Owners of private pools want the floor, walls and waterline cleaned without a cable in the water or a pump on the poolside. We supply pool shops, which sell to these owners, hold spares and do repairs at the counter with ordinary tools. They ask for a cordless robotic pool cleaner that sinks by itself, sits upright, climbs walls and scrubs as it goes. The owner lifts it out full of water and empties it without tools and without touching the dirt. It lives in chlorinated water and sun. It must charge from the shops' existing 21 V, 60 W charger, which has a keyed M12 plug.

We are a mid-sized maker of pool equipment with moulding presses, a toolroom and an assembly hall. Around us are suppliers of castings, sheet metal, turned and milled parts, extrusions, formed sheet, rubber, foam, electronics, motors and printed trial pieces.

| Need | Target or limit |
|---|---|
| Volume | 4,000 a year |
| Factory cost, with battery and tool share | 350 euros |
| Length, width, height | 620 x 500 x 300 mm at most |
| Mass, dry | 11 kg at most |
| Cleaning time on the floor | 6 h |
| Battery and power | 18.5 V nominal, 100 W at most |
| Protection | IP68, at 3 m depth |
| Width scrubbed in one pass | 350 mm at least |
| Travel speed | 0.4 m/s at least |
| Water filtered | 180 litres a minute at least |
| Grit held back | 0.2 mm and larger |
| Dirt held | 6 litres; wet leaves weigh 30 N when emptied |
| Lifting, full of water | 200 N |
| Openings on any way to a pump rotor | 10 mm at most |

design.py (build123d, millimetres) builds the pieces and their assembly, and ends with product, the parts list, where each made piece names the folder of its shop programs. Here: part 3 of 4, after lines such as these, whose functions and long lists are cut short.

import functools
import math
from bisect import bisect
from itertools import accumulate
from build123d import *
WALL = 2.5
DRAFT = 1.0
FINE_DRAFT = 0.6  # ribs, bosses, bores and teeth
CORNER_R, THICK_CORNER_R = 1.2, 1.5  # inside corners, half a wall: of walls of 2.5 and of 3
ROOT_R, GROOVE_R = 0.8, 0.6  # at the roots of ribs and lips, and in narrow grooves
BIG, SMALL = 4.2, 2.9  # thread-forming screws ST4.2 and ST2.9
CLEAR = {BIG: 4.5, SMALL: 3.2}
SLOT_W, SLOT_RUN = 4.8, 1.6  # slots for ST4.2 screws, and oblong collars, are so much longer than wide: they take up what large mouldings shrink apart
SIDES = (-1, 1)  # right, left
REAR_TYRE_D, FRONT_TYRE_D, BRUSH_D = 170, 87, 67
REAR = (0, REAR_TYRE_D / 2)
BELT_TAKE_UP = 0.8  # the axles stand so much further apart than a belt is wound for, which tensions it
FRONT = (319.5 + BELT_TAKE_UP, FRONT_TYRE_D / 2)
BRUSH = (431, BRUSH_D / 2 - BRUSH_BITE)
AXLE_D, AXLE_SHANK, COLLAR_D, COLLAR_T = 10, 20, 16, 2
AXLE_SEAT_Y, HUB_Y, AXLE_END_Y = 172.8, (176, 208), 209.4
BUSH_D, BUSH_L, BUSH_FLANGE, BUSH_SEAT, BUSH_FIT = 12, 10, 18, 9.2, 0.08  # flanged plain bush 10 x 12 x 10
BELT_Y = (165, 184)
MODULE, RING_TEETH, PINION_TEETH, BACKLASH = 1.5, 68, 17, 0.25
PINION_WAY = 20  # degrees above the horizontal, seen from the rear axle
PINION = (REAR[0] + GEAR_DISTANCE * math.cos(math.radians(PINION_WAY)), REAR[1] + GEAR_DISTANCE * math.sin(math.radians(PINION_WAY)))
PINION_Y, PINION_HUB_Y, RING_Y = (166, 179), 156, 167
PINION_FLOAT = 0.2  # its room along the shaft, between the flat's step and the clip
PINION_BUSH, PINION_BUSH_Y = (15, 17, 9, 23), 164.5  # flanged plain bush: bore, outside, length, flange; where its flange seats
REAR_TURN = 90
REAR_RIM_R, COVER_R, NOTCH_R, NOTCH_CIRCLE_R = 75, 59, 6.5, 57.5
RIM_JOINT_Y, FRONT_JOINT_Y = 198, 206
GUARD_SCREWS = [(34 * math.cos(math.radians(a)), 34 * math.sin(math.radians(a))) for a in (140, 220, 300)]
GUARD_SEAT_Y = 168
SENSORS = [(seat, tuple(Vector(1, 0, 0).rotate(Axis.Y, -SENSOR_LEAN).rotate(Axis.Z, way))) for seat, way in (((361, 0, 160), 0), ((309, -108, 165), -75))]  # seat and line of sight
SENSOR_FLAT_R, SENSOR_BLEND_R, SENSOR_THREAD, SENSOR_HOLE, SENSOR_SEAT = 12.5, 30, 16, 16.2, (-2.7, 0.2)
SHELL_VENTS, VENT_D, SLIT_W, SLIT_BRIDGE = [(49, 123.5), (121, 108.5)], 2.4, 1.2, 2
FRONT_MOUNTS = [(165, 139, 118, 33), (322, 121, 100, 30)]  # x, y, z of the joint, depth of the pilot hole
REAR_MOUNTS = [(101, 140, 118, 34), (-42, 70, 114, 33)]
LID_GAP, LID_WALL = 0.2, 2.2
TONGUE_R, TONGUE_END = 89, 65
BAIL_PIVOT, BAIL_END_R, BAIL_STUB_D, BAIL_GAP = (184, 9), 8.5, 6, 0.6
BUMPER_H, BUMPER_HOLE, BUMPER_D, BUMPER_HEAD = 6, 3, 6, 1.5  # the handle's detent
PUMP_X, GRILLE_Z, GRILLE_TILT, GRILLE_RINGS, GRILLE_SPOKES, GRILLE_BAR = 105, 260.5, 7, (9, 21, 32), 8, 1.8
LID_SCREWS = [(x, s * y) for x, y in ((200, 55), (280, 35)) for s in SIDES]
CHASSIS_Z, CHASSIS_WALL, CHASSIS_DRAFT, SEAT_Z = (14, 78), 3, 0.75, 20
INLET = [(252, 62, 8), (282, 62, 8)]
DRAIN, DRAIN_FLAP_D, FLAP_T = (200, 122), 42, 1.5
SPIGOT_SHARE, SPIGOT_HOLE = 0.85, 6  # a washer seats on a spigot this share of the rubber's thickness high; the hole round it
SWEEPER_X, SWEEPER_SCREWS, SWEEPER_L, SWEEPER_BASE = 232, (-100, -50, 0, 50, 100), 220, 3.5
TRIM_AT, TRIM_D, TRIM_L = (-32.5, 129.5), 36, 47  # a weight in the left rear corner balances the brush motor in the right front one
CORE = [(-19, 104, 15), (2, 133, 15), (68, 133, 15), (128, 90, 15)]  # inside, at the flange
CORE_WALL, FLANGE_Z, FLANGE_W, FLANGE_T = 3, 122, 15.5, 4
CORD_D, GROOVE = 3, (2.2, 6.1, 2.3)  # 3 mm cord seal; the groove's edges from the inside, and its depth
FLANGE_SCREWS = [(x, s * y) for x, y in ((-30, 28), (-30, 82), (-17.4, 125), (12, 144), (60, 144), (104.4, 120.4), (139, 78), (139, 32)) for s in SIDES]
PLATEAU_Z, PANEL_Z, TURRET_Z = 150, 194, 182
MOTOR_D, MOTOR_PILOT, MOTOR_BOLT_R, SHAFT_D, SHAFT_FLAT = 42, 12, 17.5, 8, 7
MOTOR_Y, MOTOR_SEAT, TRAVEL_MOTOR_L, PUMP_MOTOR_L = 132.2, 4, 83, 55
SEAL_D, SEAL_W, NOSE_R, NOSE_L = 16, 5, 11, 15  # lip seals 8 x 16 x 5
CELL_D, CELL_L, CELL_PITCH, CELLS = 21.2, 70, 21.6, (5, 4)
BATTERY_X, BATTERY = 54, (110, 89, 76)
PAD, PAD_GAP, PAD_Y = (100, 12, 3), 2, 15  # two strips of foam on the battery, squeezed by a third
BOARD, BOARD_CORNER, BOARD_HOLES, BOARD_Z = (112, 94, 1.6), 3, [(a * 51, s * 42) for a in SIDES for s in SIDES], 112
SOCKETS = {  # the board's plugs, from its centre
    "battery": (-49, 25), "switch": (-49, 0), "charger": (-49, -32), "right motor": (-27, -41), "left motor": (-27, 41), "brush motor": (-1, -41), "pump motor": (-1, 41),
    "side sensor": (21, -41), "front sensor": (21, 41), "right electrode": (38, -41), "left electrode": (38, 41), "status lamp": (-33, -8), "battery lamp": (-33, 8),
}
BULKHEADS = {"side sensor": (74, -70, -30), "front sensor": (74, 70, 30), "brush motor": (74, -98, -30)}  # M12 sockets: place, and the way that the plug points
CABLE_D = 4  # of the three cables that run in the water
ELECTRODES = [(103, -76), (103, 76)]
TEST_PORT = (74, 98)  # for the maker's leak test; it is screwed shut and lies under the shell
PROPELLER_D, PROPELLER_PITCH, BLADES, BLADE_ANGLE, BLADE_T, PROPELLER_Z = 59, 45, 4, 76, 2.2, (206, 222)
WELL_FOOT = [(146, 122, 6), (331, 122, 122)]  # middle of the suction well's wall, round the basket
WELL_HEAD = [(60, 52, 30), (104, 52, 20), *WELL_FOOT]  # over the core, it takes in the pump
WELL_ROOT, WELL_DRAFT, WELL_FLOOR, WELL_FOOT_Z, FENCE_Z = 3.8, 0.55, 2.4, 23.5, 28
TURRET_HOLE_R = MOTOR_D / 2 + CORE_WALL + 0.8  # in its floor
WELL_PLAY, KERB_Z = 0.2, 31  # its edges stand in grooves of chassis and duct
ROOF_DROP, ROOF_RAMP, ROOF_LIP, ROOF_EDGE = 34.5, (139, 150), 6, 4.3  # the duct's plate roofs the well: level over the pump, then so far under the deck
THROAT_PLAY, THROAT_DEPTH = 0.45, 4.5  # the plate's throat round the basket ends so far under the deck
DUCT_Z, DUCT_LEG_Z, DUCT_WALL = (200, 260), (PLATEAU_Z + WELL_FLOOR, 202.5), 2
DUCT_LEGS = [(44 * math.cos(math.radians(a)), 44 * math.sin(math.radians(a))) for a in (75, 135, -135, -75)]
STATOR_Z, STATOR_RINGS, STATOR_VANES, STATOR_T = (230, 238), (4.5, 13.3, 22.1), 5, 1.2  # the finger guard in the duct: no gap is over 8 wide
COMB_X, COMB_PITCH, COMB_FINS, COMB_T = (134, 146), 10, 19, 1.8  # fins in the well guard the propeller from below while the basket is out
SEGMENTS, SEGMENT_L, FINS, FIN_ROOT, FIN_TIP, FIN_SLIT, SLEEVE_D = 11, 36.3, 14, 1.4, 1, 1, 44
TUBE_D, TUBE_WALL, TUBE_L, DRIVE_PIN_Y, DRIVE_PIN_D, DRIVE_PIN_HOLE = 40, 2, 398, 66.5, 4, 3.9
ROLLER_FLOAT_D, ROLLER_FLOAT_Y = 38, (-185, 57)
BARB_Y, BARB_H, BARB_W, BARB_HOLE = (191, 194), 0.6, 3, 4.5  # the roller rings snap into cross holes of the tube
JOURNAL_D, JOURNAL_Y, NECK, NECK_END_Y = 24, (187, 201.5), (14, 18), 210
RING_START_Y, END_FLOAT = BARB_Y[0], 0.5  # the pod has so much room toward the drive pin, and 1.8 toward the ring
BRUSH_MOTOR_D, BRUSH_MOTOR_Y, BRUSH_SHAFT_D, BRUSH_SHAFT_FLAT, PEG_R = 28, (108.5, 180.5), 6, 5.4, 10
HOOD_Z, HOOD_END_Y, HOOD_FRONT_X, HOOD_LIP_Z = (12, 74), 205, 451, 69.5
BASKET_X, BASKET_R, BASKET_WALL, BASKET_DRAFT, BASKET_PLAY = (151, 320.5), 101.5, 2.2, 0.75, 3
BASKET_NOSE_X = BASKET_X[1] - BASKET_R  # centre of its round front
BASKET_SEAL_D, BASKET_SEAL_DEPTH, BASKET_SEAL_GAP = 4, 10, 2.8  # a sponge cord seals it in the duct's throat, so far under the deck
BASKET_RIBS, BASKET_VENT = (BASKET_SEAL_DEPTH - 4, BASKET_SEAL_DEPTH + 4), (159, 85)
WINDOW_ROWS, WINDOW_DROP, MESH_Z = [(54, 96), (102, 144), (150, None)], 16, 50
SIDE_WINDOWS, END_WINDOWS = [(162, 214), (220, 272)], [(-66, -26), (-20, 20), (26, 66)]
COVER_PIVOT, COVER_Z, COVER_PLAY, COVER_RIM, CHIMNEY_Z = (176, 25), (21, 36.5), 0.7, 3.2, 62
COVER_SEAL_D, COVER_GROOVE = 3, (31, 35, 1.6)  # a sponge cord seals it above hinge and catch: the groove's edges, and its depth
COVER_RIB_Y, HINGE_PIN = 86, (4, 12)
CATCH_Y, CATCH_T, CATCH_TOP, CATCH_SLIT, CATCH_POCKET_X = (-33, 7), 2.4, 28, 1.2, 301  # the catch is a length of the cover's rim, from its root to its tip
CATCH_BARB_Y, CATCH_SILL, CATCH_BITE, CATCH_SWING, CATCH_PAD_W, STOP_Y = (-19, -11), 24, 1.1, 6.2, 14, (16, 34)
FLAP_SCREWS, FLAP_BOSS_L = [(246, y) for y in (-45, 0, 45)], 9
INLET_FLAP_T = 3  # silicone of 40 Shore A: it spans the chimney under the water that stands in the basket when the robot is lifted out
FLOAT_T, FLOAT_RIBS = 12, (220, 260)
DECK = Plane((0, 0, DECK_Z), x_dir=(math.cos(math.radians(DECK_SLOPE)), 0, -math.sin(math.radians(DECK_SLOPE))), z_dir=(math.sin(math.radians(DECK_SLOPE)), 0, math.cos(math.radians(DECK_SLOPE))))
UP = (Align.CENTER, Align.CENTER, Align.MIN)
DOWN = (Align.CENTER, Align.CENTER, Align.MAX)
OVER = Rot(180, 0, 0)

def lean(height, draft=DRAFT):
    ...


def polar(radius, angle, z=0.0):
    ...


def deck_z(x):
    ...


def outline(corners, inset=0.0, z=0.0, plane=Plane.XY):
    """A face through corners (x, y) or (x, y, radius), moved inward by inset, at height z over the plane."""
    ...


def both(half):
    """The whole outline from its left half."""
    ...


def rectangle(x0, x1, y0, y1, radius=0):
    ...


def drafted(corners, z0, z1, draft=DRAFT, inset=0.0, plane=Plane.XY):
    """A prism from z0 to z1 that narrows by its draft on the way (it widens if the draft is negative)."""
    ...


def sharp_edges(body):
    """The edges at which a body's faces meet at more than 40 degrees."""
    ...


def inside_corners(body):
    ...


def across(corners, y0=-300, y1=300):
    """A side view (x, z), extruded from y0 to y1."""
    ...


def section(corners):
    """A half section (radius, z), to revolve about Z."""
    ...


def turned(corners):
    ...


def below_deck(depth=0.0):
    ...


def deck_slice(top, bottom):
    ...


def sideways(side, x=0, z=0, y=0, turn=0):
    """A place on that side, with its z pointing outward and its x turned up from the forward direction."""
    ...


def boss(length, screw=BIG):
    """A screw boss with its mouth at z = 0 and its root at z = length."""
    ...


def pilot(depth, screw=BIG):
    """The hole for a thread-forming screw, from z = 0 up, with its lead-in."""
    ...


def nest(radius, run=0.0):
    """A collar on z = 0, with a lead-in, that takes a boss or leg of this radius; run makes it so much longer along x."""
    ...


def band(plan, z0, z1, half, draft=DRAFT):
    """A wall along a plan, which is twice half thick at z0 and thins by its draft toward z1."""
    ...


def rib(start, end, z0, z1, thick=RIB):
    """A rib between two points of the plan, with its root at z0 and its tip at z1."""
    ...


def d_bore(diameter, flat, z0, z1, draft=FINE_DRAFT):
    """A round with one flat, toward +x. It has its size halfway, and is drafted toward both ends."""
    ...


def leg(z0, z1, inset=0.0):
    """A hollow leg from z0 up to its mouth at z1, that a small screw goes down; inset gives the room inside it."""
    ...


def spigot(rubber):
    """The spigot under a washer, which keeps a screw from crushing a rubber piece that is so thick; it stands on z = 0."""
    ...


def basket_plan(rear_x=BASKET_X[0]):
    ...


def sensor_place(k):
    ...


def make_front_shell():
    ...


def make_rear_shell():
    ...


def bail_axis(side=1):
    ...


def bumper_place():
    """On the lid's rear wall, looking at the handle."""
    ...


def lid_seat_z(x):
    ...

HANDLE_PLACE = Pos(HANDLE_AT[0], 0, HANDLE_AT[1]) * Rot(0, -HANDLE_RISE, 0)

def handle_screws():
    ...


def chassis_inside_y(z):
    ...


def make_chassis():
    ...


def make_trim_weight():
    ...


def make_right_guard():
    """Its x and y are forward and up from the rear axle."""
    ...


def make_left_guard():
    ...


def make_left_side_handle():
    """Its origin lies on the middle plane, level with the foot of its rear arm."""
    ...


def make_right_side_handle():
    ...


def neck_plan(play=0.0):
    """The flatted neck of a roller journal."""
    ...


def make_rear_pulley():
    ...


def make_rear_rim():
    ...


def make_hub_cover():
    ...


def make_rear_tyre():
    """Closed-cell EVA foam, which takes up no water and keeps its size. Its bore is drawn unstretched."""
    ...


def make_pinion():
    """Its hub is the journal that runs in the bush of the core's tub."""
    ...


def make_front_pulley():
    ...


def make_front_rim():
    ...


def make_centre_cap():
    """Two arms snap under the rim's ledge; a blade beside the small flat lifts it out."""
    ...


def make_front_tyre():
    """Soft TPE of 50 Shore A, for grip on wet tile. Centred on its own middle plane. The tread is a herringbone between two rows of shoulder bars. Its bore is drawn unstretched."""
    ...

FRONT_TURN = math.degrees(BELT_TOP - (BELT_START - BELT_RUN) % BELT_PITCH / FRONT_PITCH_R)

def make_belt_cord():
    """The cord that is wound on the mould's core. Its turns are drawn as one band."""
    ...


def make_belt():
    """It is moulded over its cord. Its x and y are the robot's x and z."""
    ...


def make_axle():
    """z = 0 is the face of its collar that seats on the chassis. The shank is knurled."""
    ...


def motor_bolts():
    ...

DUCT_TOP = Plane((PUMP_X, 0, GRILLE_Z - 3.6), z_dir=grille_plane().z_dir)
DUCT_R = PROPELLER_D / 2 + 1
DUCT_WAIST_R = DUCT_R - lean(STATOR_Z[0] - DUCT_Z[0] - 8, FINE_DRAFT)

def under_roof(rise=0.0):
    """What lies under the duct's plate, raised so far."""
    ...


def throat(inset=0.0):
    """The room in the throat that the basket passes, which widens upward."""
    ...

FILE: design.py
def make_pump_duct():
    """The duct, with a bell for its mouth and a top that follows the grille, on the plate that roofs the suction well."""
    (low, high), r, waist, (guard_low, guard_top) = DUCT_Z, DUCT_R, DUCT_WAIST_R, STATOR_Z
    plan, under, top = both(WELL_HEAD), PLATEAU_Z - 5, low + WALL
    legs = [(PUMP_X + x, y) for x, y in DUCT_LEGS]
    with BuildPart() as duct:
        # the plate, and two lips that take the well's top edge between them
        add(drafted(plan, top, under, WELL_DRAFT, -ROOF_EDGE) & under_roof(WALL) - under_roof(-ROOF_LIP))
        room = drafted(plan, under, top, WELL_DRAFT, ROOF_EDGE - 0.6) & under_roof()
        groove = band(plan, under, top, WELL_ROOT / 2 + lean(PLATEAU_Z - under, WELL_DRAFT) + WELL_PLAY, WELL_DRAFT) & under_roof()
        add([part.fillet(radius, sharp_edges(part).filter_by_position(Axis.Z, under + 1, top)) for part, radius in ((room, ROOT_R), (groove, GROOVE_R))], mode=Mode.SUBTRACT)
        # the throat, with a lead-in for the basket and its seal, and the duct
        add(drafted(basket_plan(), PLATEAU_Z, 230, FINE_DRAFT, -3.7) & below_deck(THROAT_DEPTH) - under_roof())
        add(turned([(0, low + 1), (r + 3 + DUCT_WALL, low + 1), (r + DUCT_WALL + 0.3, low + 7, 10), (r + DUCT_WALL - 0.3, high), (0, high)]).moved(Pos(PUMP_X, 0)))
        fillet([edge for edge in inside_corners(duct.part) if not under_roof(WALL / 2).is_inside(edge @ 0.5)], CORNER_R)
        add(throat(), mode=Mode.SUBTRACT)
        mouth = duct.faces().filter_by(DECK).sort_by(Axis.Z)[-1]
        chamfer(mouth.inner_wires()[0].edges(), 0.9, 2, reference=mouth)
        with Locations((PUMP_X, 0)):
            add(turned([(0, low), (r + 3, low), (r, low + 6, 12), (waist, guard_low), (waist + lean(high - guard_low, FINE_DRAFT), high), (0, high)]), mode=Mode.SUBTRACT)
            # the finger guard: rings on vanes, which also take the swirl out of the jet
            half, more = STATOR_T / 2, lean(guard_top - guard_low, FINE_DRAFT)
            add([turned([(ring - half - more, guard_low), (ring + half + more, guard_low), (ring + half, guard_top), (ring - half, guard_top)]) for ring in STATOR_RINGS])
            add([rib((STATOR_RINGS[0], 0), (waist + 1, 0), *STATOR_Z, STATOR_T).rotate(Axis.Z, 360 * k / STATOR_VANES) for k in range(STATOR_VANES)])
        split(bisect_by=DUCT_TOP, keep=Keep.BOTTOM)
        with Locations(*legs):
            add(leg(*DUCT_LEG_Z))
            add(leg(*DUCT_LEG_Z, 2), mode=Mode.SUBTRACT)
            Hole(CLEAR[SMALL] / 2, 200)
    return duct.part


def make_suction_well():
    """The wall round basket and pump. With the chassis's floor, the duct's plate and the basket's seal it shuts the room that the pump draws from. It is thickest at the level of the core's lid."""
    half = WELL_ROOT / 2
    legs = [(PUMP_X + x, y) for x, y in DUCT_LEGS]
    with BuildPart() as well:
        add(band(both(WELL_HEAD), PLATEAU_Z, DUCT_Z[0], half, WELL_DRAFT) & under_roof(-WELL_PLAY))
        add(band(both(WELL_FOOT), PLATEAU_Z, WELL_FOOT_Z, half, WELL_DRAFT))
        with BuildSketch(Plane.XY.offset(PLATEAU_Z)):  # the floor under the pump, which the motor's turret centres
            add(outline(both(WELL_HEAD)))
            with Locations((WELL_FOOT[0][0] + half - 0.1, 0)):
                Rectangle(200, 260, align=(Align.MIN, Align.CENTER), mode=Mode.SUBTRACT)
            with Locations((PUMP_X, 0)):
                Circle(TURRET_HOLE_R, mode=Mode.SUBTRACT)
            with Locations(*legs):
                Circle(CLEAR[SMALL] / 2, mode=Mode.SUBTRACT)
        extrude(amount=WELL_FLOOR, dir=(0, 0, 1))
        with Locations((PUMP_X, 0, PLATEAU_Z)):  # a lead-in, which also clears the cove at the turret's root
            Cone(TURRET_HOLE_R + ROOT_R, TURRET_HOLE_R, ROOT_R, align=UP, mode=Mode.SUBTRACT)
        # a round collar locates one leg of the duct, and an oblong one keeps the leg across from it in line
        first, far = (Vector(*legs[k], DUCT_LEG_Z[0]) for k in (0, 2))
        add([nest(SMALL + 2.4).moved(Pos(first)), nest(SMALL + 2.4, SLOT_RUN / 2).moved(Plane(far, x_dir=far - first, z_dir=(0, 0, 1)).location)])
        with GridLocations(0, COMB_PITCH, 1, COMB_FINS):
            add(rib((COMB_X[0], 0), (COMB_X[1], 0), PLATEAU_Z + 1, DUCT_Z[0], COMB_T) & under_roof(-0.8))
    return well.part


# ---------------------------------------------------------------- brush roller; z is the distance from the middle plane


def make_brush_segment():
    """One length of fins, centred on its own middle. The fins stop short of the sleeve's ends, which leaves the slits."""
    half, r = SEGMENT_L / 2, SLEEVE_D / 2
    fin = [(r - 1, -FIN_ROOT / 2), (BRUSH_D / 2, -FIN_TIP / 2), (BRUSH_D / 2, FIN_TIP / 2), (r - 1, FIN_ROOT / 2)]
    with BuildPart() as segment:
        Cylinder(r, SEGMENT_L)
        with BuildSketch():
            with PolarLocations(0, FINS):
                Polygon(*fin, align=None)
        extrude(amount=half - FIN_SLIT / 2, both=True)
        Hole(TUBE_D / 2 - 0.5)  # stretched over the tube
    return segment.part


def make_brush_tube():
    with BuildPart() as tube:
        Cylinder(TUBE_D / 2, TUBE_L)
        Hole(TUBE_D / 2 - TUBE_WALL)
        with Locations((0, 0, DRIVE_PIN_Y)):
            Cylinder(DRIVE_PIN_HOLE / 2, TUBE_D + 2, rotation=(90, 0, 0), mode=Mode.SUBTRACT)
        with Locations(*((0, 0, s * sum(BARB_Y) / 2) for s in SIDES)):
            Cylinder(BARB_HOLE / 2, TUBE_D + 2, rotation=(0, 90, 0), mode=Mode.SUBTRACT)
    return tube.part


TUBE_BORE_R, RING_FLANGE_R = TUBE_D / 2 - TUBE_WALL, TUBE_D / 2 - 0.6
DRIVE_HUB_Y, DRIVE_HUB_R, DRIVE_HUB_BORE = (DRIVE_PIN_Y - 5.5, DRIVE_PIN_Y + 26), TUBE_BORE_R - 0.4, 20


def make_drive_hub():
    """A cup in the tube. Its slots take the cross pin with room along the axis, and the motor's shaft enters its D-bore."""
    (a, b), r = DRIVE_HUB_Y, DRIVE_HUB_R
    with BuildPart() as hub:
        revolve(section([(r - 2.4, a), (r - 0.35, a), (r, b - 0.8), (r - 0.5, b), (0, b), (0, b - DRIVE_HUB_BORE), (5.4, b - DRIVE_HUB_BORE), (5.6, b - WALL, CORNER_R), (r - 2.7, b - WALL, CORNER_R)]), Axis.Z)
        add(d_bore(BRUSH_SHAFT_D + 0.05, BRUSH_SHAFT_FLAT + 0.05, b - DRIVE_HUB_BORE, b), mode=Mode.SUBTRACT)
        half, end = DRIVE_PIN_D / 2 + 0.05, DRIVE_PIN_Y + DRIVE_PIN_D / 2 + END_FLOAT
        add(across([(-half - 0.4, a - 1), (half + 0.4, a - 1), (half, end, 1.9), (-half, end, 1.9)], -30, 30), mode=Mode.SUBTRACT)
    return hub.part


def make_roller_ring():
    """The plain bearing in each end of the tube. Two arms of its skirt snap into the tube's cross holes."""
    a, b, r, bore = RING_START_Y, TUBE_L / 2, TUBE_BORE_R + 0.04, JOURNAL_D / 2 + 0.15
    tip, catch, half = *BARB_Y, BARB_W / 2
    arm = [(r - 1.4, tip), (r - 0.4, tip), (r + BARB_H, catch - 0.6), (r + BARB_H, catch), (r - 0.1, catch), (r - 0.1, b), (r - 1.5, b)]
    with BuildPart() as ring:
        revolve(section([(bore + 0.4, a), (bore + 2, a), (bore + 2.1, b - 0.5), (r - 2.1, b - 0.5), (r - 2, a), (r - 0.4, a), (r, a + 0.8), (r, b), (RING_FLANGE_R, b), (RING_FLANGE_R, b + 1.5), (bore + 0.3, b + 1.5), (bore, b + 0.6), (bore, a + 1)]), Axis.Z)
        with PolarLocations(0, 2):
            add(drafted(rectangle(r - 3, r + 2, -half - 1.4, half + 1.4), a, b), mode=Mode.SUBTRACT)
            add(across(arm, -half, half))
    return ring.part


POD_Y = (BRUSH_MOTOR_Y[0] - WALL, JOURNAL_Y[0])

POD_MOUTH_R = BRUSH_MOTOR_D / 2 + 0.1 + lean(JOURNAL_Y[0] - BRUSH_MOTOR_Y[0], FINE_DRAFT)
POD_SEAL_D, POD_SEAL_W = 12, 4  # lip seals 6 x 12 x 4


def make_motor_pod():
    face, (end, mouth), r = BRUSH_MOTOR_Y[0], POD_Y, BRUSH_MOTOR_D / 2 + 0.1
    tip, seal = end - 2 * POD_SEAL_W - 1, POD_SEAL_D / 2
    with BuildPart() as pod:
        revolve(section([(seal + 0.3, tip), (seal + 2.3, tip), (seal + 2.5, end), (r + 2, end, 1.5), (POD_MOUTH_R + 2, mouth), (POD_MOUTH_R, mouth), (r, face), (BRUSH_SHAFT_D / 2 + 0.5, face), (BRUSH_SHAFT_D / 2 + 0.5, end), (seal - lean(2 * POD_SEAL_W, FINE_DRAFT) - 0.01, end), (seal, tip + 0.8)]), Axis.Z)
        with Locations((0, 0, face)), PolarLocations(PEG_R, 4):  # pegs that keep the motor from turning
            Cylinder(1.45, 3, align=UP)
    return pod.part


def neck(z0):
    return drafted(neck_plan(), z0, NECK_END_Y, FINE_DRAFT, -lean(HOOD_END_Y - 3 - z0, FINE_DRAFT))


def make_pod_cap():
    """It shuts the pod, holds the motor on its seat by a foam ring, and is the roller's journal on this side. The cable is potted in its cup."""
    (a, b), r, back = JOURNAL_Y, JOURNAL_D / 2, BRUSH_MOTOR_Y[1] + PAD_GAP
    with BuildPart() as cap:
        revolve(section([(POD_MOUTH_R - 2, back), (POD_MOUTH_R - 0.2, back), (POD_MOUTH_R - 0.05, a), (POD_MOUTH_R + 2, a), (POD_MOUTH_R + 2, a + 2.2), (r + 0.05, a + 2.2), (r - 0.06, b - 0.5), (r - 0.5, b), (0, b), (0, b - WALL), (r - 2.6, b - WALL), (r - 2.4, a), (POD_MOUTH_R - 2.1, a)]), Axis.Z)
        add(neck(b))
        add(drafted(neck_plan(-2.4), NECK_END_Y, b, FINE_DRAFT), mode=Mode.SUBTRACT)
        add(drafted(rectangle(-12, 0, -2.5, 2.5), NECK_END_Y, HOOD_END_Y, DRAFT), mode=Mode.SUBTRACT)
        Hole(CABLE_D / 2, 230)
    return cap.part


def make_idler_journal():
    a, b, r = RING_START_Y, JOURNAL_Y[1], JOURNAL_D / 2
    with BuildPart() as journal:
        revolve(section([(r - 2.2, a), (r - 0.5, a), (r - 0.05, a + 0.5), (r + 0.05, b - 0.7), (r + 2, b - 0.7), (r + 2, b + 0.6), (0, b + 0.6), (0, b - 1.8), (r - 2.4, b - 1.8, CORNER_R)]), Axis.Z)
        add(neck(b))
        add(drafted(neck_plan(-2.4), NECK_END_Y, b + 0.6, FINE_DRAFT), mode=Mode.SUBTRACT)
    return journal.part


def make_inlet_brush():
    """A rubber comb under the chassis, behind the inlet."""
    top, half = CHASSIS_Z[0], SWEEPER_L / 2
    with BuildPart() as brush:
        extrude(outline(rectangle(SWEEPER_X - 5, SWEEPER_X + 8, -half, half, 2), 0, top - SWEEPER_BASE), SWEEPER_BASE, dir=(0, 0, 1))
        with Locations((SWEEPER_X + 6.3, 0, 0)), GridLocations(0, 12, 1, 18):
            add(drafted(rectangle(-1.3, 1.3, -5, 5), top - 1, 1, 2))
        with Locations(*((SWEEPER_X, y) for y in SWEEPER_SCREWS)):
            Hole(SPIGOT_HOLE / 2, 30)
    return brush.part


def make_drain_flap():
    with BuildPart() as flap:
        Cylinder(DRAIN_FLAP_D / 2, FLAP_T, align=UP)
        Hole(SPIGOT_HOLE / 2)
    return flap.part


# ---------------------------------------------------------------- filter basket

BASKET_SINK = 0.6  # its top lies so far under the deck


def basket_body(depth=0.0):
    return drafted(basket_plan(), SEAT_Z, 240, BASKET_DRAFT, depth) & below_deck(BASKET_SINK + depth)


def basket_windows():
    """The windows as prisms from outside: those of the right and left side, of the front and of the rear."""
    middle = sum(BASKET_X) / 2
    sides = [[across([(a, low), (b, low), (b, high or deck_z(b) - WINDOW_DROP), (a, high or deck_z(a) - WINDOW_DROP)], *sorted((s * 70, s * 120))) for a, b in SIDE_WINDOWS for low, high in WINDOW_ROWS] for s in SIDES]
    ends = [[Solid.extrude(outline(rectangle(a, b, low, high or deck_z(x) - WINDOW_DROP), 0, middle + way * 45, Plane.YZ), (way * 60, 0, 0)) for a, b in END_WINDOWS for low, high in WINDOW_ROWS] for way, x in ((1, BASKET_X[1]), (-1, BASKET_X[0]))]
    return sides + ends


def make_basket():
    x, _, z = bail_axis().position
    with BuildPart() as basket:
        # two ribs that hold the seal between them; at the rear the lower one is level
        depth, half, rear = BASKET_SEAL_DEPTH, BASKET_SEAL_D / 2 + 0.2, BASKET_X[0] + 1.7
        add(throat(0.7) & deck_slice(*BASKET_RIBS))
        flank = deck_z(rear) - (depth + half) / DECK.z_dir.Z
        add([deck_slice(depth - half, depth + half) - throat(BASKET_SEAL_GAP), across(rectangle(rear - 5, rear, flank, flank + 2)) - throat(BASKET_SEAL_GAP)], mode=Mode.SUBTRACT)
        add(basket_body())
        add(basket_body(BASKET_WALL), mode=Mode.SUBTRACT)
        with Locations(*((BASKET_VENT[0], s * BASKET_VENT[1], deck_z(BASKET_VENT[0])) for s in SIDES)):  # air vents
            Cylinder(VENT_D / 2, 8, mode=Mode.SUBTRACT)
        add([window for group in basket_windows() for window in group], mode=Mode.SUBTRACT)
        with Locations(*((px, py, lid_seat_z(px)) for px, py in LID_SCREWS)):
            Cylinder(4.2, 4.2, align=DOWN)
            Cylinder(CLEAR[SMALL] / 2, 4.2, align=DOWN, mode=Mode.SUBTRACT)
        # saddles that shut the lid's slots under the handle's stubs
        add([drafted(rectangle(x - 2.9, x + 2.9, s * (TONGUE_R - 1.8) - 1.3, s * (TONGUE_R - 1.8) + 1.3), deck_z(x) - 2, z - BAIL_STUB_D / 2 - 0.15) for s in SIDES])
        with Locations((COVER_PIVOT[0], 0, COVER_PIVOT[1])):
            Cylinder(HINGE_PIN[0] / 2 + 0.1, 220, rotation=(90, 0, 0), mode=Mode.SUBTRACT)
        # under the cover's seal: a window for the catch's barb, and notches for its pad and for the stop
        add(at_front(CATCH_BARB_Y, CATCH_SILL, CATCH_TOP + CATCH_SLIT, 1), mode=Mode.SUBTRACT)
        add(at_front((-CATCH_PAD_W / 2, CATCH_PAD_W / 2), SEAT_Z, CATCH_TOP + CATCH_SLIT, 1), mode=Mode.SUBTRACT)
        add(at_front(STOP_Y, SEAT_Z, COVER_Z[0] + BASKET_WALL + 0.1, 1), mode=Mode.SUBTRACT)
    return basket.part


def at_front(span, z0, z1, play=0.0):
    """A box through the front of basket and cover, between two values of y."""
    return across(rectangle(CATCH_POCKET_X + 1, BASKET_X[1] + 5, z0, z1), span[0] - play, span[1] + play)


COVER_INSET = BASKET_WALL + COVER_PLAY


def cover_body(depth=0.0):
    """The cover's outline from its underside to its rim, depth inside it."""
    return drafted(basket_plan(), *COVER_Z, inset=COVER_INSET + depth)


def catch_pocket(more=0.0):
    """The room that the catch springs back into; it is open below."""
    return drafted(rectangle(CATCH_POCKET_X, BASKET_X[1], CATCH_Y[0], CATCH_Y[1] + CATCH_SLIT), COVER_Z[0], CATCH_TOP + CATCH_SLIT + more, inset=-more) & cover_body(CATCH_T - more)


def catch_slits():
    """They free the catch along its top and at its tip."""
    root, tip = CATCH_Y
    return (at_front((root, tip + CATCH_SLIT), COVER_Z[0], CATCH_TOP + CATCH_SLIT) - at_front(CATCH_Y, COVER_Z[0], CATCH_TOP)) - cover_body(COVER_RIM + 0.5)


def flap_posts():
    return [Pos(x, y, CHIMNEY_Z) * OVER for x, y in FLAP_SCREWS]


def make_basket_cover():
    (low, high), (groove_low, groove_top, groove_depth) = COVER_Z, COVER_GROOVE
    plate, (pivot_x, pivot_z), pin_r = low + BASKET_WALL, COVER_PIVOT, HINGE_PIN[0] / 2
    spine = across([(pivot_x - 14, low), (pivot_x + 86, low), (pivot_x + 86, plate + 5), (pivot_x + 30, high), (pivot_x, high), (pivot_x - 14, plate + 5)])
    with BuildPart() as cover:
        # a tray with a groove for its seal; wide open, it meets the basket's rear corners
        add(cover_body())
        add(drafted(basket_plan(), high, plate, inset=COVER_INSET + COVER_RIM + 0.1), mode=Mode.SUBTRACT)
        add(across(rectangle(0, 400, groove_low, groove_top)) - drafted(basket_plan(), low, high, 0, COVER_INSET + groove_depth), mode=Mode.SUBTRACT)
        # the inlet's chimney, and the bosses for its flap
        add(drafted(both(INLET), plate - 1, CHIMNEY_Z, inset=-2.3))
        with Locations(*flap_posts()):
            add(leg(FLAP_BOSS_L, CHIMNEY_Z - low))
            add(leg(FLAP_BOSS_L, CHIMNEY_Z - low, 2), mode=Mode.SUBTRACT)
            rise = SPIGOT_SHARE * INLET_FLAP_T
            seat = [rib((0, 0), tip, FLAP_BOSS_L, 0, 1.2) for tip in ((5.5, 0), (0, 4.8), (-4.8, 0), (0, -4.8))]
            add(boss(FLAP_BOSS_L, SMALL).fuse(*seat, spigot(INLET_FLAP_T).moved(Location(OVER))) - pilot(FLAP_BOSS_L + rise, SMALL).moved(Pos(0, 0, -rise)))
        add(drafted(both(INLET), low, CHIMNEY_Z), mode=Mode.SUBTRACT)
        # the catch, which lies outside the seal: its barb enters a window of the basket, and a fingertip presses its pad back
        add(catch_pocket(BASKET_WALL) & cover_body(COVER_RIM - 0.5))
        add([catch_pocket(), catch_slits()], mode=Mode.SUBTRACT)
        arm, tip, sill = BASKET_R - COVER_INSET, BASKET_R - BASKET_WALL + CATCH_BITE, CATCH_SILL + 0.05
        barb = [(arm - 1, sill), (tip, sill), (tip, sill + 0.8), (arm - 0.2, CATCH_TOP), (arm - 1, CATCH_TOP)]
        tab = rectangle(arm - 1, BASKET_R - 0.4, low, plate)
        for profile, span in ((barb, CATCH_BARB_Y), (tab, (-CATCH_PAD_W / 2, CATCH_PAD_W / 2)), (tab, STOP_Y)):
            add(turned(profile).moved(Pos(BASKET_NOSE_X, 0)) & at_front(span, low, high))
        # ribs beside the rim, and ears for the hinge pins
        for s in SIDES:
            add(rib((pivot_x - 14, s * COVER_RIB_Y), (pivot_x + 86, s * COVER_RIB_Y), plate - 1, high + 1) & spine)
            add(drafted(rectangle(pivot_x - pin_r - 2.2, pivot_x + pin_r + 2.2, s * COVER_RIB_Y, s * (BASKET_R - COVER_INSET - 1)), plate - 1, pivot_z + pin_r + 2.2))
        with Locations(*(sideways(s, *COVER_PIVOT, BASKET_R - HINGE_PIN[1]) for s in SIDES)):
            Cylinder(pin_r - 0.04, HINGE_PIN[1], align=UP, mode=Mode.SUBTRACT)
    return cover.part


FLAP_PLAN = rectangle(FLAP_SCREWS[0][0] - 6, INLET[1][0] + 2, -INLET[0][1] - 2, INLET[0][1] + 2, 8)


def make_inlet_flap():
    with BuildPart() as flap:
        extrude(outline(FLAP_PLAN), INLET_FLAP_T, dir=(0, 0, 1))
        with Locations(*FLAP_SCREWS):
            Hole(SPIGOT_HOLE / 2)
    return flap.part


FLOAT_PLAN, FLOAT_HOLE = both([(158, 72, 8), (305, 72, 70)]), 13


def float_holes():
    return [(DECK.to_local_coords(Vector(x, y, deck_z(x) + FLOAT_T / 2)).X, y) for x, y in LID_SCREWS]


def make_float():
    """Closed-cell foam under the lid, in the deck's plane."""
    with BuildPart() as foam:
        extrude(outline(FLOAT_PLAN), FLOAT_T, dir=(0, 0, 1))
        with Locations(*float_holes()):
            Hole(FLOAT_HOLE / 2)
    return foam.part


# ---------------------------------------------------------------- bought parts

TAPPING_HEAD = {BIG: (8, 3.5), SMALL: (5.5, 2.4)}


def pan_screw(d, length, head_d, head_h, tip):
    with BuildPart() as screw:
        revolve(section([(0, -length), (d / 2 - tip / 2, -length), (d / 2, tip - length), (d / 2, 0), (head_d / 2, 0), (head_d / 2, head_h, head_h * 0.55), (0, head_h)]), Axis.Z)
        with Locations((0, 0, head_h)), PolarLocations(0, 2, angular_range=180):
            Box(head_d / 2, d / 5, head_h * 0.6, align=DOWN, mode=Mode.SUBTRACT)
    return screw.part


def make_tapping_screw(d, length):
    return pan_screw(d, length, *TAPPING_HEAD[d], 0.8 * d)


def make_machine_screw(length):
    """ISO 7045 M4."""
    return pan_screw(4, length, 8, 3.1, 0.5)


def make_button_screw():
    """ISO 7380 M5 x 10."""
    with BuildPart() as screw:
        revolve(section([(0, -10), (1.9, -10), (2.5, -9.4), (2.5, 0), (4.75, 0), (4.75, 2.75, 2.4), (0, 2.75)]), Axis.Z)
        with BuildSketch(Plane.XY.offset(2.75)):
            RegularPolygon(1.5, 6, major_radius=False)
        extrude(amount=-2, mode=Mode.SUBTRACT)
    return screw.part


def make_washer(bore, outside, thick):
    with BuildPart() as washer:
        Cylinder(outside / 2, thick, align=UP)
        Hole(bore / 2)
    return washer.part


def make_nut(thread, flats, thick):
    with BuildPart() as nut:
        with BuildSketch():
            RegularPolygon(flats / 2, 6, major_radius=False, rotation=30)
            Circle(thread / 2, mode=Mode.SUBTRACT)
        extrude(amount=thick)
    return nut.part


def make_sensor():
    """It stands behind the shell's wall, z = 0, and its threaded nose passes through."""
    (d, length), r, end = SENSOR_BODY, SENSOR_THREAD / 2, SENSOR_NOSE
    with BuildPart() as sensor:
        revolve(section([(0, -length), (d / 2, -length, 1), (d / 2, 0), (r, 0), (r, end - 0.4), (r - 0.4, end), (0, end)]), Axis.Z)
    return sensor.part


def make_sensor_ring():
    d, height = SENSOR_RING
    with BuildPart() as ring:
        revolve(section([(SENSOR_THREAD / 2, 0), (d / 2, 0), (d / 2, height, 0.8), (SENSOR_THREAD / 2, height)]), Axis.Z)
    return ring.part


def make_pin(d, length):
    with BuildPart() as pin:
        Cylinder(d / 2, length, align=UP)
        chamfer(pin.edges().filter_by(GeomType.CIRCLE), 0.3)
    return pin.part


def make_e_clip():
    """DIN 6799 6."""
    with BuildPart() as clip:
        with BuildSketch():
            Circle(6)
            Circle(3, mode=Mode.SUBTRACT)
            Polygon((0, -2.6), (2, -2.6), (7, -4), (7, 4), (2, 2.6), (0, 2.6), align=None, mode=Mode.SUBTRACT)
        extrude(amount=0.7)
    return clip.part


def make_bush(shaft, outside, length, flange):
    bore, r = shaft / 2 + 0.015, outside / 2
    with BuildPart() as bush:
        revolve(section([(bore, 1 - length), (r - 0.4, 1 - length), (r, 1.8 - length), (r, 0), (flange / 2, 0), (flange / 2, 1), (bore, 1)]), Axis.Z)
    return bush.part


def make_lip_seal(shaft, outside, width):
    """Its open side, toward +z, faces the water. Its rubber jacket is 0.3 over the bore."""
    a, b = shaft / 2, (outside + 0.3) / 2
    with BuildPart() as seal:
        revolve(section([(a + 0.8, 0), (b, 0), (b, width), (b - 1, width), (b - 1, 1.2), (a + 1.5, 1.2), (a + 1.3, width - 0.5), (a + 0.6, width - 0.5), (a, width - 1.5)]), Axis.Z)
    return seal.part


# The centre lines of the three cord seals, which hug the inner walls of their grooves
CORE_SEAL_PATH = outline(both(CORE), -GROOVE[0] - CORD_D / 2 - 0.05, FLANGE_Z - GROOVE[2] + CORD_D / 2).outer_wire()
COVER_SEAL_PATH = outline(basket_plan(), COVER_INSET + COVER_GROOVE[2] - COVER_SEAL_D / 2, sum(COVER_GROOVE[:2]) / 2).outer_wire()
BASKET_SEAL_PATH = (throat(BASKET_SEAL_GAP - BASKET_SEAL_D / 2) & below_deck(BASKET_SEAL_DEPTH)).faces().sort_by(Axis.Z)[-1].outer_wire()


def make_cord_seal(path, d):
    with BuildPart() as cord:
        with BuildSketch(Plane(path @ 0, z_dir=path % 0)):
            Circle(d / 2)
        sweep(path=path)
    return cord.part


def make_motor_case(diameter, length, gearbox):
    """A 42 mm motor; its face is z = 0, and its shaft points to +z. gearbox is the length of its planetary stages."""
    r = diameter / 2
    step = [(r, -gearbox), (r - 1, -gearbox), (r - 1, -gearbox - 2), (r, -gearbox - 2)] if gearbox else []
    with BuildPart() as case:
        revolve(section([(0, -length), (r - 1, -length), (r, 1 - length), *step[::-1], (r, 0), (MOTOR_PILOT / 2, 0), (MOTOR_PILOT / 2, 2.5), (SHAFT_D / 2 + 0.02, 2.5), (SHAFT_D / 2 + 0.02, -20), (0, -20)]), Axis.Z)
        with Locations(*motor_bolts()):
            Cylinder(2, 8, align=DOWN, mode=Mode.SUBTRACT)
    return case.part


def make_travel_shaft():
    start, groove = PINION_HUB_Y - PINION_FLOAT - MOTOR_Y, PINION_Y[1] - MOTOR_Y
    with BuildPart() as shaft:
        revolve(section([(0, -19.9), (SHAFT_D / 2, -19.9), (SHAFT_D / 2, groove), (3, groove), (3, groove + 0.75), (SHAFT_D / 2, groove + 0.75), (SHAFT_D / 2, groove + 1.6), (SHAFT_D / 2 - 0.6, groove + 2.3), (0, groove + 2.3)]), Axis.Z)
        with Locations((SHAFT_FLAT - SHAFT_D / 2, 0, start)):
            Box(4, 10, 30, align=(Align.MIN, Align.CENTER, Align.MIN), mode=Mode.SUBTRACT)
    return shaft.part


PUMP_SHAFT_END = PROPELLER_Z[1] - 0.3 - TURRET_Z


def make_pump_shaft():
    with BuildPart() as shaft:
        revolve(section([(0, -19.9), (SHAFT_D / 2, -19.9), (SHAFT_D / 2, PUMP_SHAFT_END - 0.6), (SHAFT_D / 2 - 0.5, PUMP_SHAFT_END), (2, PUMP_SHAFT_END), (2, PUMP_SHAFT_END - 11), (0, PUMP_SHAFT_END - 11)]), Axis.Z)
        with Locations((SHAFT_FLAT - SHAFT_D / 2, 0, PROPELLER_Z[0] - TURRET_Z)):
            Box(4, 10, 20, align=(Align.MIN, Align.CENTER, Align.MIN), mode=Mode.SUBTRACT)
    return shaft.part


def make_brush_motor():
    """z is the distance from the middle plane; the shaft points inward."""
    (face, back), r, bore = BRUSH_MOTOR_Y, BRUSH_MOTOR_D / 2, BRUSH_SHAFT_D / 2 + 0.02
    with BuildPart() as case:
        revolve(section([(bore, face), (r, face), (r, face + 32), (r - 0.8, face + 32), (r - 0.8, face + 34), (r, face + 34), (r, back), (0, back), (0, face + 15), (bore, face + 15)]), Axis.Z)
        with Locations((0, 0, face)), PolarLocations(PEG_R, 4):
            Cylinder(1.5, 4, align=UP, mode=Mode.SUBTRACT)
    return case.part


def make_brush_shaft():
    face, hub = BRUSH_MOTOR_Y[0], DRIVE_HUB_Y[1]
    with BuildPart() as shaft:
        with Locations((0, 0, hub)):
            Cylinder(BRUSH_SHAFT_D / 2, face + 14.9 - hub, align=UP)
        add(d_bore(BRUSH_SHAFT_D, BRUSH_SHAFT_FLAT, hub - DRIVE_HUB_BORE + 0.5, hub, 0))
    return shaft.part


def make_battery():
    """Twenty 21700 cells between two holders, under the protection board."""
    with BuildPart() as pack:
        for z, height in ((0, 12), (CELL_L - 10, BATTERY[2] - CELL_L + 10)):
            extrude(outline(rectangle(-BATTERY[0] / 2, BATTERY[0] / 2, -BATTERY[1] / 2, BATTERY[1] / 2, 4), 0, z), height, dir=(0, 0, 1))
        with Locations((0, 0, 1)), GridLocations(CELL_PITCH, CELL_PITCH, *CELLS):
            Cylinder(CELL_D / 2, CELL_L, align=UP)
    return pack.part


def make_panel_part(head_d, head_h, thread, length, button=0.0):
    """A round part with a bezel on z = 0 and a threaded barrel behind the panel."""
    top = [(head_d / 2 - 2.5, head_h), (head_d / 2 - 2.5, head_h + button, button / 2), (0, head_h + button)] if button else [(0, head_h)]
    with BuildPart() as part:
        revolve(section([(0, -length), (thread / 2 - 0.6, -length), (thread / 2, 0.6 - length), (thread / 2, 0), (head_d / 2, 0), (head_d / 2, head_h, 0.8), *top]), Axis.Z)
    return part.part


def make_charge_socket():
    with BuildPart() as socket:
        add(make_panel_part(16, 4, 12, 18))
        with Locations((0, 0, 4)):
            Cylinder(4, 10, align=DOWN, mode=Mode.SUBTRACT)
    return socket.part


def make_rubber_plug():
    """A strap ties it to a ring that is stretched over the socket's bezel."""
    with BuildPart() as plug:
        lips = [corner for z in (-4.8, -2.2) for corner in ((3.9, z - 0.9), (4.8, z), (4.8, z + 0.4), (3.9, z + 0.8))]
        revolve(section([(0, -6), (3.6, -6), *lips, (3.9, 0), (7, 0), (7, 5, 2), (0, 5)]), Axis.Z)
        revolve(section(rectangle(7.65, 10, -4, -3)), Axis.Z)
        add(across([(-9, -4), (-16, -4, 3), (-16, 2.4, 3), (-6, 2.4), (-6, 1.4), (-15, 1.4, 2), (-15, -3, 2), (-9, -3)], -1.5, 1.5))
    return plug.part


def make_bumper():
    """Its head stands on z = 0, and its barb lies behind the lid's wall."""
    r, back = BUMPER_HOLE / 2, -LID_WALL
    with BuildPart() as bumper:
        revolve(section([(0, back - 2.2), (r - 0.6, back - 2.2), (r + 0.6, back - 0.1), (r, back - 0.1), (r, 0), (BUMPER_D / 2, 0), (BUMPER_D / 2, BUMPER_HEAD, 1.2), (0, BUMPER_HEAD)]), Axis.Z)
    return bumper.part


BULKHEAD, BULKHEAD_DEEP = (20, 4, 16, 15), 9  # flange's diameter and height, thread, length behind the panel; depth of its mouth
PLUG_REACH, PLUG_BEND, PLUG_ARM = 8.5, 26, 29


def make_bulkhead_socket():
    """M12 A-coded, IEC 61076-2-101, for a 16.2 mm hole. Its contacts are left out."""
    with BuildPart() as socket:
        add(make_panel_part(*BULKHEAD))
        with Locations((0, 0, BULKHEAD[1])):
            Cylinder(6, BULKHEAD_DEEP, align=DOWN, mode=Mode.SUBTRACT)
    return socket.part


def make_cable_plug():
    """M12 A-coded, angled; z = 0 is its front end, and the cable leaves along +x. Its threaded ring turns on its body, and is drawn with it."""
    with BuildPart() as plug:
        revolve(section([(0, 0), (5.6, 0), (6, 0.4), (6, PLUG_REACH), (10, PLUG_REACH), (10, 14), (9.5, 14), (9.5, PLUG_BEND + 9.5, 8), (0, PLUG_BEND + 9.5)]), Axis.Z)
        with Locations(Pos(0, 0, PLUG_BEND) * Rot(0, 90, 0)):
            add(turned([(0, 0), (8.7, 0), (8.7, PLUG_ARM, 2), (0, PLUG_ARM)]))
    return plug.part


def make_potting():
    """The resin that fills the pod cap's cup round the cable."""
    (a, b), r = JOURNAL_Y, JOURNAL_D / 2 - 0.03
    with BuildPart() as resin:
        revolve(section([(CABLE_D / 2, a), (r - 2.4, a), (r - 2.6, b - WALL), (CABLE_D / 2, b - WALL)]), Axis.Z)
    return resin.part


def make_battery_pad():
    with BuildPart() as pad:
        Box(*PAD, align=DOWN)
    return pad.part


def make_roller_float():
    """Drawn unsqueezed."""
    with BuildPart() as foam:
        revolve(section(rectangle(0, ROLLER_FLOAT_D / 2, *ROLLER_FLOAT_Y)), Axis.Z)
    return foam.part


MESH_T = 0.3


def make_mesh():
    """A sleeve of filter mesh that lines the basket. Water passes it; it is drawn as a solid sheet."""
    with BuildPart() as mesh:
        add(drafted(basket_plan(), SEAT_Z, 240, BASKET_DRAFT, BASKET_WALL) & below_deck(8))
        add(drafted(basket_plan(), SEAT_Z, 240, BASKET_DRAFT, BASKET_WALL + MESH_T), mode=Mode.SUBTRACT)
        split(bisect_by=Plane.XY.offset(MESH_Z))
    return mesh.part


# ---------------------------------------------------------------- cables and order of assembly


def lead(d, finish, *points):
    """A cable on the frame. A point is (x, y, z), or ((x, y, z), direction) where its direction is set."""
    spots = [Vector(p[0] if len(p) == 2 else p) for p in points]
    ways = [Vector(p[1]) if len(p) == 2 else (spots[k + 1] - spots[k]).normalized() + (spots[k] - spots[k - 1]).normalized() for k, p in enumerate(points)]
    return {"d": d, "finish": finish, "through": [["frame", [round(v, 1) for v in spot], [round(v, 3) for v in way.normalized()]] for spot, way in zip(spots, ways)]}


def hairpin(at, way, side, radius):
    """A service loop: a lead comes to this point along way, turns half round toward side, and goes back."""
    at, way, side = Vector(at), Vector(way), Vector(side)
    return [(at, way), (at + (way + side) * radius, side), (at + side * 2 * radius, -way)]


def socket(name, aside=0):
    """Where a lead goes down into its plug on the board."""
    x, y = SOCKETS[name]
    return (BATTERY_X + x, y + aside, BOARD_Z + BOARD[2]), LOWER


def copies(name, first, last=None):
    """The names of copies first to last, or of the first so many."""
    return [f"{name}-{k}" for k in (range(first, last + 1) if last else range(1, first + 1))]


def put(names, way=None, travel=40):
    return {"put": [names] if isinstance(names, str) else names} | ({"from": list(way), "travel": travel} if way else {})


def group(name, *steps):
    return {"group": name, "steps": list(steps)}


RAISE, LOWER, FORWARD, BACK, RIGHT, LEFT = (0, 0, 1), (0, 0, -1), (1, 0, 0), (-1, 0, 0), (0, -1, 0), (0, 1, 0)
HANDS = [(1, "right", RIGHT, LEFT), (2, "left", LEFT, RIGHT)]  # number of the copy, side, outward, inward


def per_side(name, k, count):
    return copies(name, (k - 1) * count + 1, k * count)


def core_steps():
    lid = [put("Core lid-1"), put("Pump seal-1", RAISE), put("Pump seal-2", RAISE), put(["Pump motor-1", "Pump motor shaft-1"], LOWER, 110)]
    lid += [put(copies("Sealing washer", 9, 14), RAISE), put(copies("Motor screw", 9, 12) + copies("Electrode", 2), RAISE), put(copies("Electrode nut", 2), LOWER)]
    lid += [put(["Switch gasket-1", "Socket gasket-1", *copies("Lamp gasket", 2), *copies("Bulkhead gasket", 3)], RAISE)]
    lid += [put(["Power switch-1", "Charge socket-1", *copies("Lamp", 2), *copies("Sensor socket", 2), "Brush socket-1"], RAISE), put(["Switch nut-1", "Socket nut-1", *copies("Lamp nut", 2), *copies("Bulkhead nut", 3)], LOWER, 80)]
    core = [put("Core tub-1")]
    for k, _, out, inward in HANDS:
        core += [put(name, out) for name in per_side("Travel seal", k, 2)]
        core += [{"put": [f"Travel motor-{k}", f"Travel motor shaft-{k}"], "path": [[52 * v for v in inward], [0, 0, 60]]}, put(per_side("Sealing washer", k, 4), out, 60), put(per_side("Motor screw", k, 4), out, 60), put(f"Pinion bush-{k}", out)]
    core += [put("Battery-1", RAISE, 110), put("@clamp", RAISE, 100), put(copies("Clamp screw", 4), RAISE, 100), put("Main board-1", RAISE), put(copies("Board screw", 4), RAISE)]
    core += [put("Core seal-1", RAISE), put("@core lid", RAISE), put(copies("Flange screw", len(FLANGE_SCREWS)), RAISE, 140), put(["Sealing washer-15", "Rubber plug-1"], RAISE), put("Test port screw-1", RAISE)]
    return [group("core lid", *lid), group("clamp", put("Battery clamp-1"), put(copies("Battery pad", 2), LOWER, 80)), group("core", *core)]


def wheel_steps(k, side, out, inward):
    rear = [put(f"Rear pulley-{k}"), put(f"Rear bush-{2 * k - 1}", inward), put(f"Rear bush-{2 * k}", out), put(f"@{side} rear rim", out), put(per_side("Rear rim screw", k, 3), out)]
    front = [put(f"Front pulley-{k}"), put(f"Front bush-{2 * k - 1}", inward), put(f"Front bush-{2 * k}", out)]
    front += [put(f"@{side} front rim", out), put(per_side("Front rim screw", k, 3), inward, 60)]
    steps = [put(f"{side.capitalize()} guard-1", out, 60), put(per_side("Guard screw", k, 3), out), put(f"Pinion-{k}", out), put(f"Pinion clip-{k}", polar(-1, math.radians(PINION_TURN)).rotate(Axis.X, 90), 12)]
    steps += [group(f"{side} {end.lower()} rim", put(f"{end} rim-{k}"), put(f"{end} tyre-{k}", inward)) for end in ("Rear", "Front")]
    # the belt is looped over the front wheel and laid round the guard; the rear wheel then slides into its loop
    steps += [group(f"{side} front wheel", *front), put(f"@{side} front wheel", out, 70)]
    steps += [group(f"{side} belt", put(f"Belt cord-{k}"), {"put": [f"Belt-{k}"], "in_place": "poured"}), {"put": [f"@{side} belt"], "in_place": "wound"}]
    steps += [group(f"{side} rear wheel", *rear), put(f"@{side} rear wheel", out, 70)]
    steps += [put(per_side("Axle washer", k, 2), out), put(per_side("Axle screw", k, 2), out), put([f"Hub cover-{k}", f"Centre cap-{k}"], out), put(f"Hub cover screw-{k}", out)]
    return steps


def hood_steps():
    pod = [put("Motor pod-1"), put("Pod seal-1", LEFT), put("Pod seal-2", LEFT), put(["Brush motor-1", "Brush motor shaft-1"], RIGHT, 110), put("Motor ring-1", RIGHT), put("@pod cap", RIGHT), put("Drive hub-1", LEFT)]
    cap = [put("Pod cap-1"), {"put": ["Potting-1"], "in_place": "poured"}]
    roller = [put("Brush tube-1"), put("Drive pin-1", RAISE, 50), *(put(name, RIGHT, TUBE_L + 10) for name in copies("Brush segment", SEGMENTS))]
    roller += [put("@motor pod", RIGHT, 140), put("Roller float-1", LEFT, 270), put("Roller ring-1", RIGHT), put("Roller ring-2", LEFT), put("Idler journal-1", LEFT)]
    hood = [put("Hood-1"), put("Hood cap-1", RAISE), put(copies("Hood cap screw", 4), LOWER, 90), put("@roller", LOWER, 70)]
    hood += [put("Right end housing-1", RIGHT), put("Left end housing-1", LEFT), put(copies("End housing screw", 2), LOWER)]
    return [group("pod cap", *cap), group("motor pod", *pod), group("roller", *roller), group("hood", *hood), put("@hood", RAISE, 120), put(copies("Hood screw", 4), LOWER, 60)]


def shell_steps():
    nose = [put("Front shell-1")]
    for k, (_, sight) in enumerate(SENSORS, 1):
        nose += [put(f"Sensor-{k}", -Vector(sight), 25), put(f"Sensor ring-{k}", sight)]
    return [group("nose", *nose), put("@nose", RAISE, 240), put([*copies("Sensor plug", 2), "Brush plug-1"], RAISE), put("Rear shell-1", RAISE, 240), put(copies("Shell screw", 8), LOWER, 120)]


def basket_steps():
    cover = [put("Basket cover-1"), put("Cover seal-1", RAISE), put("Inlet flap-1", RAISE), put(copies("Inlet flap washer", 3), RAISE), put(copies("Inlet flap screw", 3), RAISE)]
    basket = [put("Basket-1"), put("Basket seal-1", RAISE), put("Filter mesh-1", LOWER, 220), put("Float-1", RAISE), put("@lid", RAISE, 60), put(copies("Lid screw", 4), LOWER, 240)]
    basket += [put("@bottom cover", LOWER, 60), put("Hinge pin-1", RIGHT, 20), put("Hinge pin-2", LEFT, 20)]
    handle = {"put": ["Basket handle-1"], "turn": {"at": list(bail_axis().position), "axis": list(LEFT), "angle": 90}, "path": [[0, 0, -12], [-200, 0, 0]]}
    return [group("lid", put("Lid-1"), put("Handle bumper-1", Plane(bumper_place()).z_dir, 10), handle), group("bottom cover", *cover), group("basket", *basket), put("@basket", RAISE, 260)]


PINION_TURN = PINION_WAY + (REAR_TURN - PINION_WAY) * RING_TEETH / PINION_TEETH
SEALING_WASHER, LARGE_WASHER_T, SMALL_WASHER_T = (4.3, 12, 1.7), 1, 0.8
SENSOR_BODY, SENSOR_RING = (20, 10), (20, 3)  # diameter and length
SENSOR_NOSE = SENSOR_SEAT[1] - SENSOR_SEAT[0] + SENSOR_RING[1]
SWITCH, LAMP = (19, 2, 16, 25, 1.5), (12, 2.5, 8, 20)  # bezel's diameter and height, thread, length behind the panel
PANEL_NUTS = {16: (19, 3), 12: (17, 5), 8: (12, 4)}  # thread: across flats, height
GASKET_T, SQUEEZED = 1, 0.8  # the flat gaskets under the bezels


def thread(male, d, pitch, z0, z1, at=(0, 0)):
    return {"male": male, "d": d, "pitch": pitch, "from": [round(at[0], 2), round(at[1], 2), z0], "to": [round(at[0], 2), round(at[1], 2), z1]}


def made(name, material, finish):
    return {name: {"folder": name.lower().replace(" ", "_"), "material": material, "finish": finish}}


def bought(names, what, **more):
    return {name: {"bought": what, **more} for name in names}


if __name__ == "__main__":
    rear_wheels = [sideways(s, *REAR, 0, REAR_TURN) for s in SIDES]
    front_wheels = [sideways(s, *FRONT, 0, FRONT_TURN) for s in SIDES]
    stub_axles = [sideways(s, *axle) for s in SIDES for axle in (REAR, FRONT)]
    pinions = [sideways(s, *PINION, 0, PINION_TURN) for s in SIDES]
    motors = [*(sideways(s, *PINION, MOTOR_Y) for s in SIDES), Pos(PUMP_X, 0, TURRET_Z)]
    motor_seats = [motor * Pos(bolt) * Pos(0, 0, MOTOR_SEAT) for motor in motors for bolt in motor_bolts()]
    electrodes, test_port = [Pos(x, y, PLATEAU_Z) for x, y in ELECTRODES], Pos(*TEST_PORT, PLATEAU_Z)
    belts = [sideways(-1, BELT_TAKE_UP / 2, y=y) for y in (BELT_Y[0], -BELT_Y[1])]
    roller, pump = sideways(-1, *BRUSH), Pos(PUMP_X, 0, 0)
    drains = [Pos(DRAIN[0], s * DRAIN[1], CHASSIS_Z[0]) * OVER for s in SIDES]
    sweeper_seats = [Pos(SWEEPER_X, y, CHASSIS_Z[0] - SPIGOT_SHARE * SWEEPER_BASE) * OVER for y in SWEEPER_SCREWS]
    flap_seat, inlet_flap_seat = SPIGOT_SHARE * FLAP_T, CHIMNEY_Z + SPIGOT_SHARE * INLET_FLAP_T
    thirds = [math.radians(a) for a in (0, 120, 240)]

    screw_16, screw_13 = make_tapping_screw(BIG, 16), make_tapping_screw(BIG, 13)
    small_13, small_9 = make_tapping_screw(SMALL, 13), make_tapping_screw(SMALL, 9.5)
    m4_10, m4_12, m4_nut = make_machine_screw(10), make_machine_screw(12), make_nut(4, 7, 3.2)

    axle, axle_washer, axle_screw, bush = make_axle(), make_washer(5.3, 15, LARGE_WASHER_T), make_button_screw(), make_bush(AXLE_D, BUSH_D, BUSH_L, BUSH_FLANGE)
    sealing_washer, flap_washer = make_washer(*SEALING_WASHER), make_washer(3.2, 9, SMALL_WASHER_T)
    rear_pulley, rear_rim, rear_tyre, hub_cover = make_rear_pulley(), make_rear_rim(), make_rear_tyre(), make_hub_cover()
    front_pulley, front_rim, front_tyre, centre_cap = make_front_pulley(), make_front_rim(), make_front_tyre(), make_centre_cap()
    belt, belt_cord, pinion, pinion_clip, pinion_bush = make_belt(), make_belt_cord(), make_pinion(), make_e_clip(), make_bush(*PINION_BUSH)
    travel_motor, travel_shaft = make_motor_case(MOTOR_D, TRAVEL_MOTOR_L, 40), make_travel_shaft()
    shaft_seal, pod_seal = make_lip_seal(SHAFT_D, SEAL_D, SEAL_W), make_lip_seal(BRUSH_SHAFT_D, POD_SEAL_D, POD_SEAL_W)
    segment, roller_ring, drain_flap, hinge_pin = make_brush_segment(), make_roller_ring(), make_drain_flap(), make_pin(*HINGE_PIN)
    sensor, sensor_ring, lamp, pad = make_sensor(), make_sensor_ring(), make_panel_part(*LAMP), make_battery_pad()
    bulkhead, cable_plug = make_bulkhead_socket(), make_cable_plug()
    nut_16, nut_12, nut_8 = (make_nut(d, *sizes) for d, sizes in PANEL_NUTS.items())
    gasket_16, gasket_12, gasket_8 = (make_washer(*sizes, GASKET_T) for sizes in ((16, 19), (12, 15), (8, 12)))
    bezel_z, bulkhead_z = PANEL_Z + SQUEEZED, PLATEAU_Z + SQUEEZED
    bulkheads = [Pos(x, y, bulkhead_z) * Rot(0, 0, way) for x, y, way in BULKHEADS.values()]
    cable_plugs = [place * Pos(0, 0, BULKHEAD[1] - PLUG_REACH) for place in bulkheads]

    assembly = Compound(children=[
        Pos() * make_chassis(),  # Chassis-1
        Pos() * make_front_shell(),  # Front shell-1
        Pos() * make_rear_shell(),  # Rear shell-1
        *[Pos(x, s * y, z - WALL) * OVER * screw_16 for x, y, z, _ in FRONT_MOUNTS + REAR_MOUNTS for s in SIDES],  # Shell screw
        *[sensor_place(k) * Pos(0, 0, SENSOR_SEAT[0]) * sensor for k in range(len(SENSORS))],  # Sensor
        *[sensor_place(k) * Pos(0, 0, SENSOR_SEAT[1]) * sensor_ring for k in range(len(SENSORS))],  # Sensor ring
        HANDLE_PLACE * make_right_side_handle(),  # Right side handle-1
        HANDLE_PLACE * make_left_side_handle(),  # Left side handle-1
        *[sideways(s, x, z, chassis_inside_y(z - 2)) * OVER * screw_16 for s in SIDES for x, z in handle_screws()],  # Handle screw
        Pos(*TRIM_AT, CHASSIS_Z[0] + CHASSIS_WALL) * make_trim_weight(),  # Trim weight-1
        Pos(*TRIM_AT, CHASSIS_Z[0]) * OVER * m4_12,  # Trim weight screw-1
        sideways(-1, *REAR) * make_right_guard(),  # Right guard-1
        sideways(1, *REAR) * make_left_guard(),  # Left guard-1
        *[sideways(s, REAR[0] + x, REAR[1] + z, GUARD_SEAT_Y + WALL) * screw_13 for s in SIDES for x, z in GUARD_SCREWS],  # Guard screw
        Pos() * make_inlet_brush(),  # Inlet brush-1
        *[place * flap_washer for place in sweeper_seats],  # Inlet brush washer
        *[place * Pos(0, 0, SMALL_WASHER_T) * small_9 for place in sweeper_seats],  # Inlet brush screw
        *[place * drain_flap for place in drains],  # Drain flap
        *[place * Pos(0, 0, flap_seat) * flap_washer for place in drains],  # Drain flap washer
        *[place * Pos(0, 0, flap_seat + SMALL_WASHER_T) * small_9 for place in drains],  # Drain flap screw

        *[place * Pos(0, 0, AXLE_SEAT_Y) * axle for place in stub_axles],  # Axle
        *[place * Pos(0, 0, AXLE_END_Y) * axle_washer for place in stub_axles],  # Axle washer
        *[place * Pos(0, 0, AXLE_END_Y + LARGE_WASHER_T) * axle_screw for place in stub_axles],  # Axle screw
        *[place * rear_pulley for place in rear_wheels],  # Rear pulley
        *[place * end * bush for place in rear_wheels for end in (Pos(0, 0, HUB_Y[0]) * OVER, Pos(0, 0, HUB_Y[1]))],  # Rear bush
        *[place * rear_rim for place in rear_wheels],  # Rear rim
        *[place * Pos(polar(NOTCH_CIRCLE_R, a, RIM_JOINT_Y + 2.4)) * screw_13 for place in rear_wheels for a in thirds],  # Rear rim screw
        *[place * rear_tyre for place in rear_wheels],  # Rear tyre
        *[place * hub_cover for place in rear_wheels],  # Hub cover
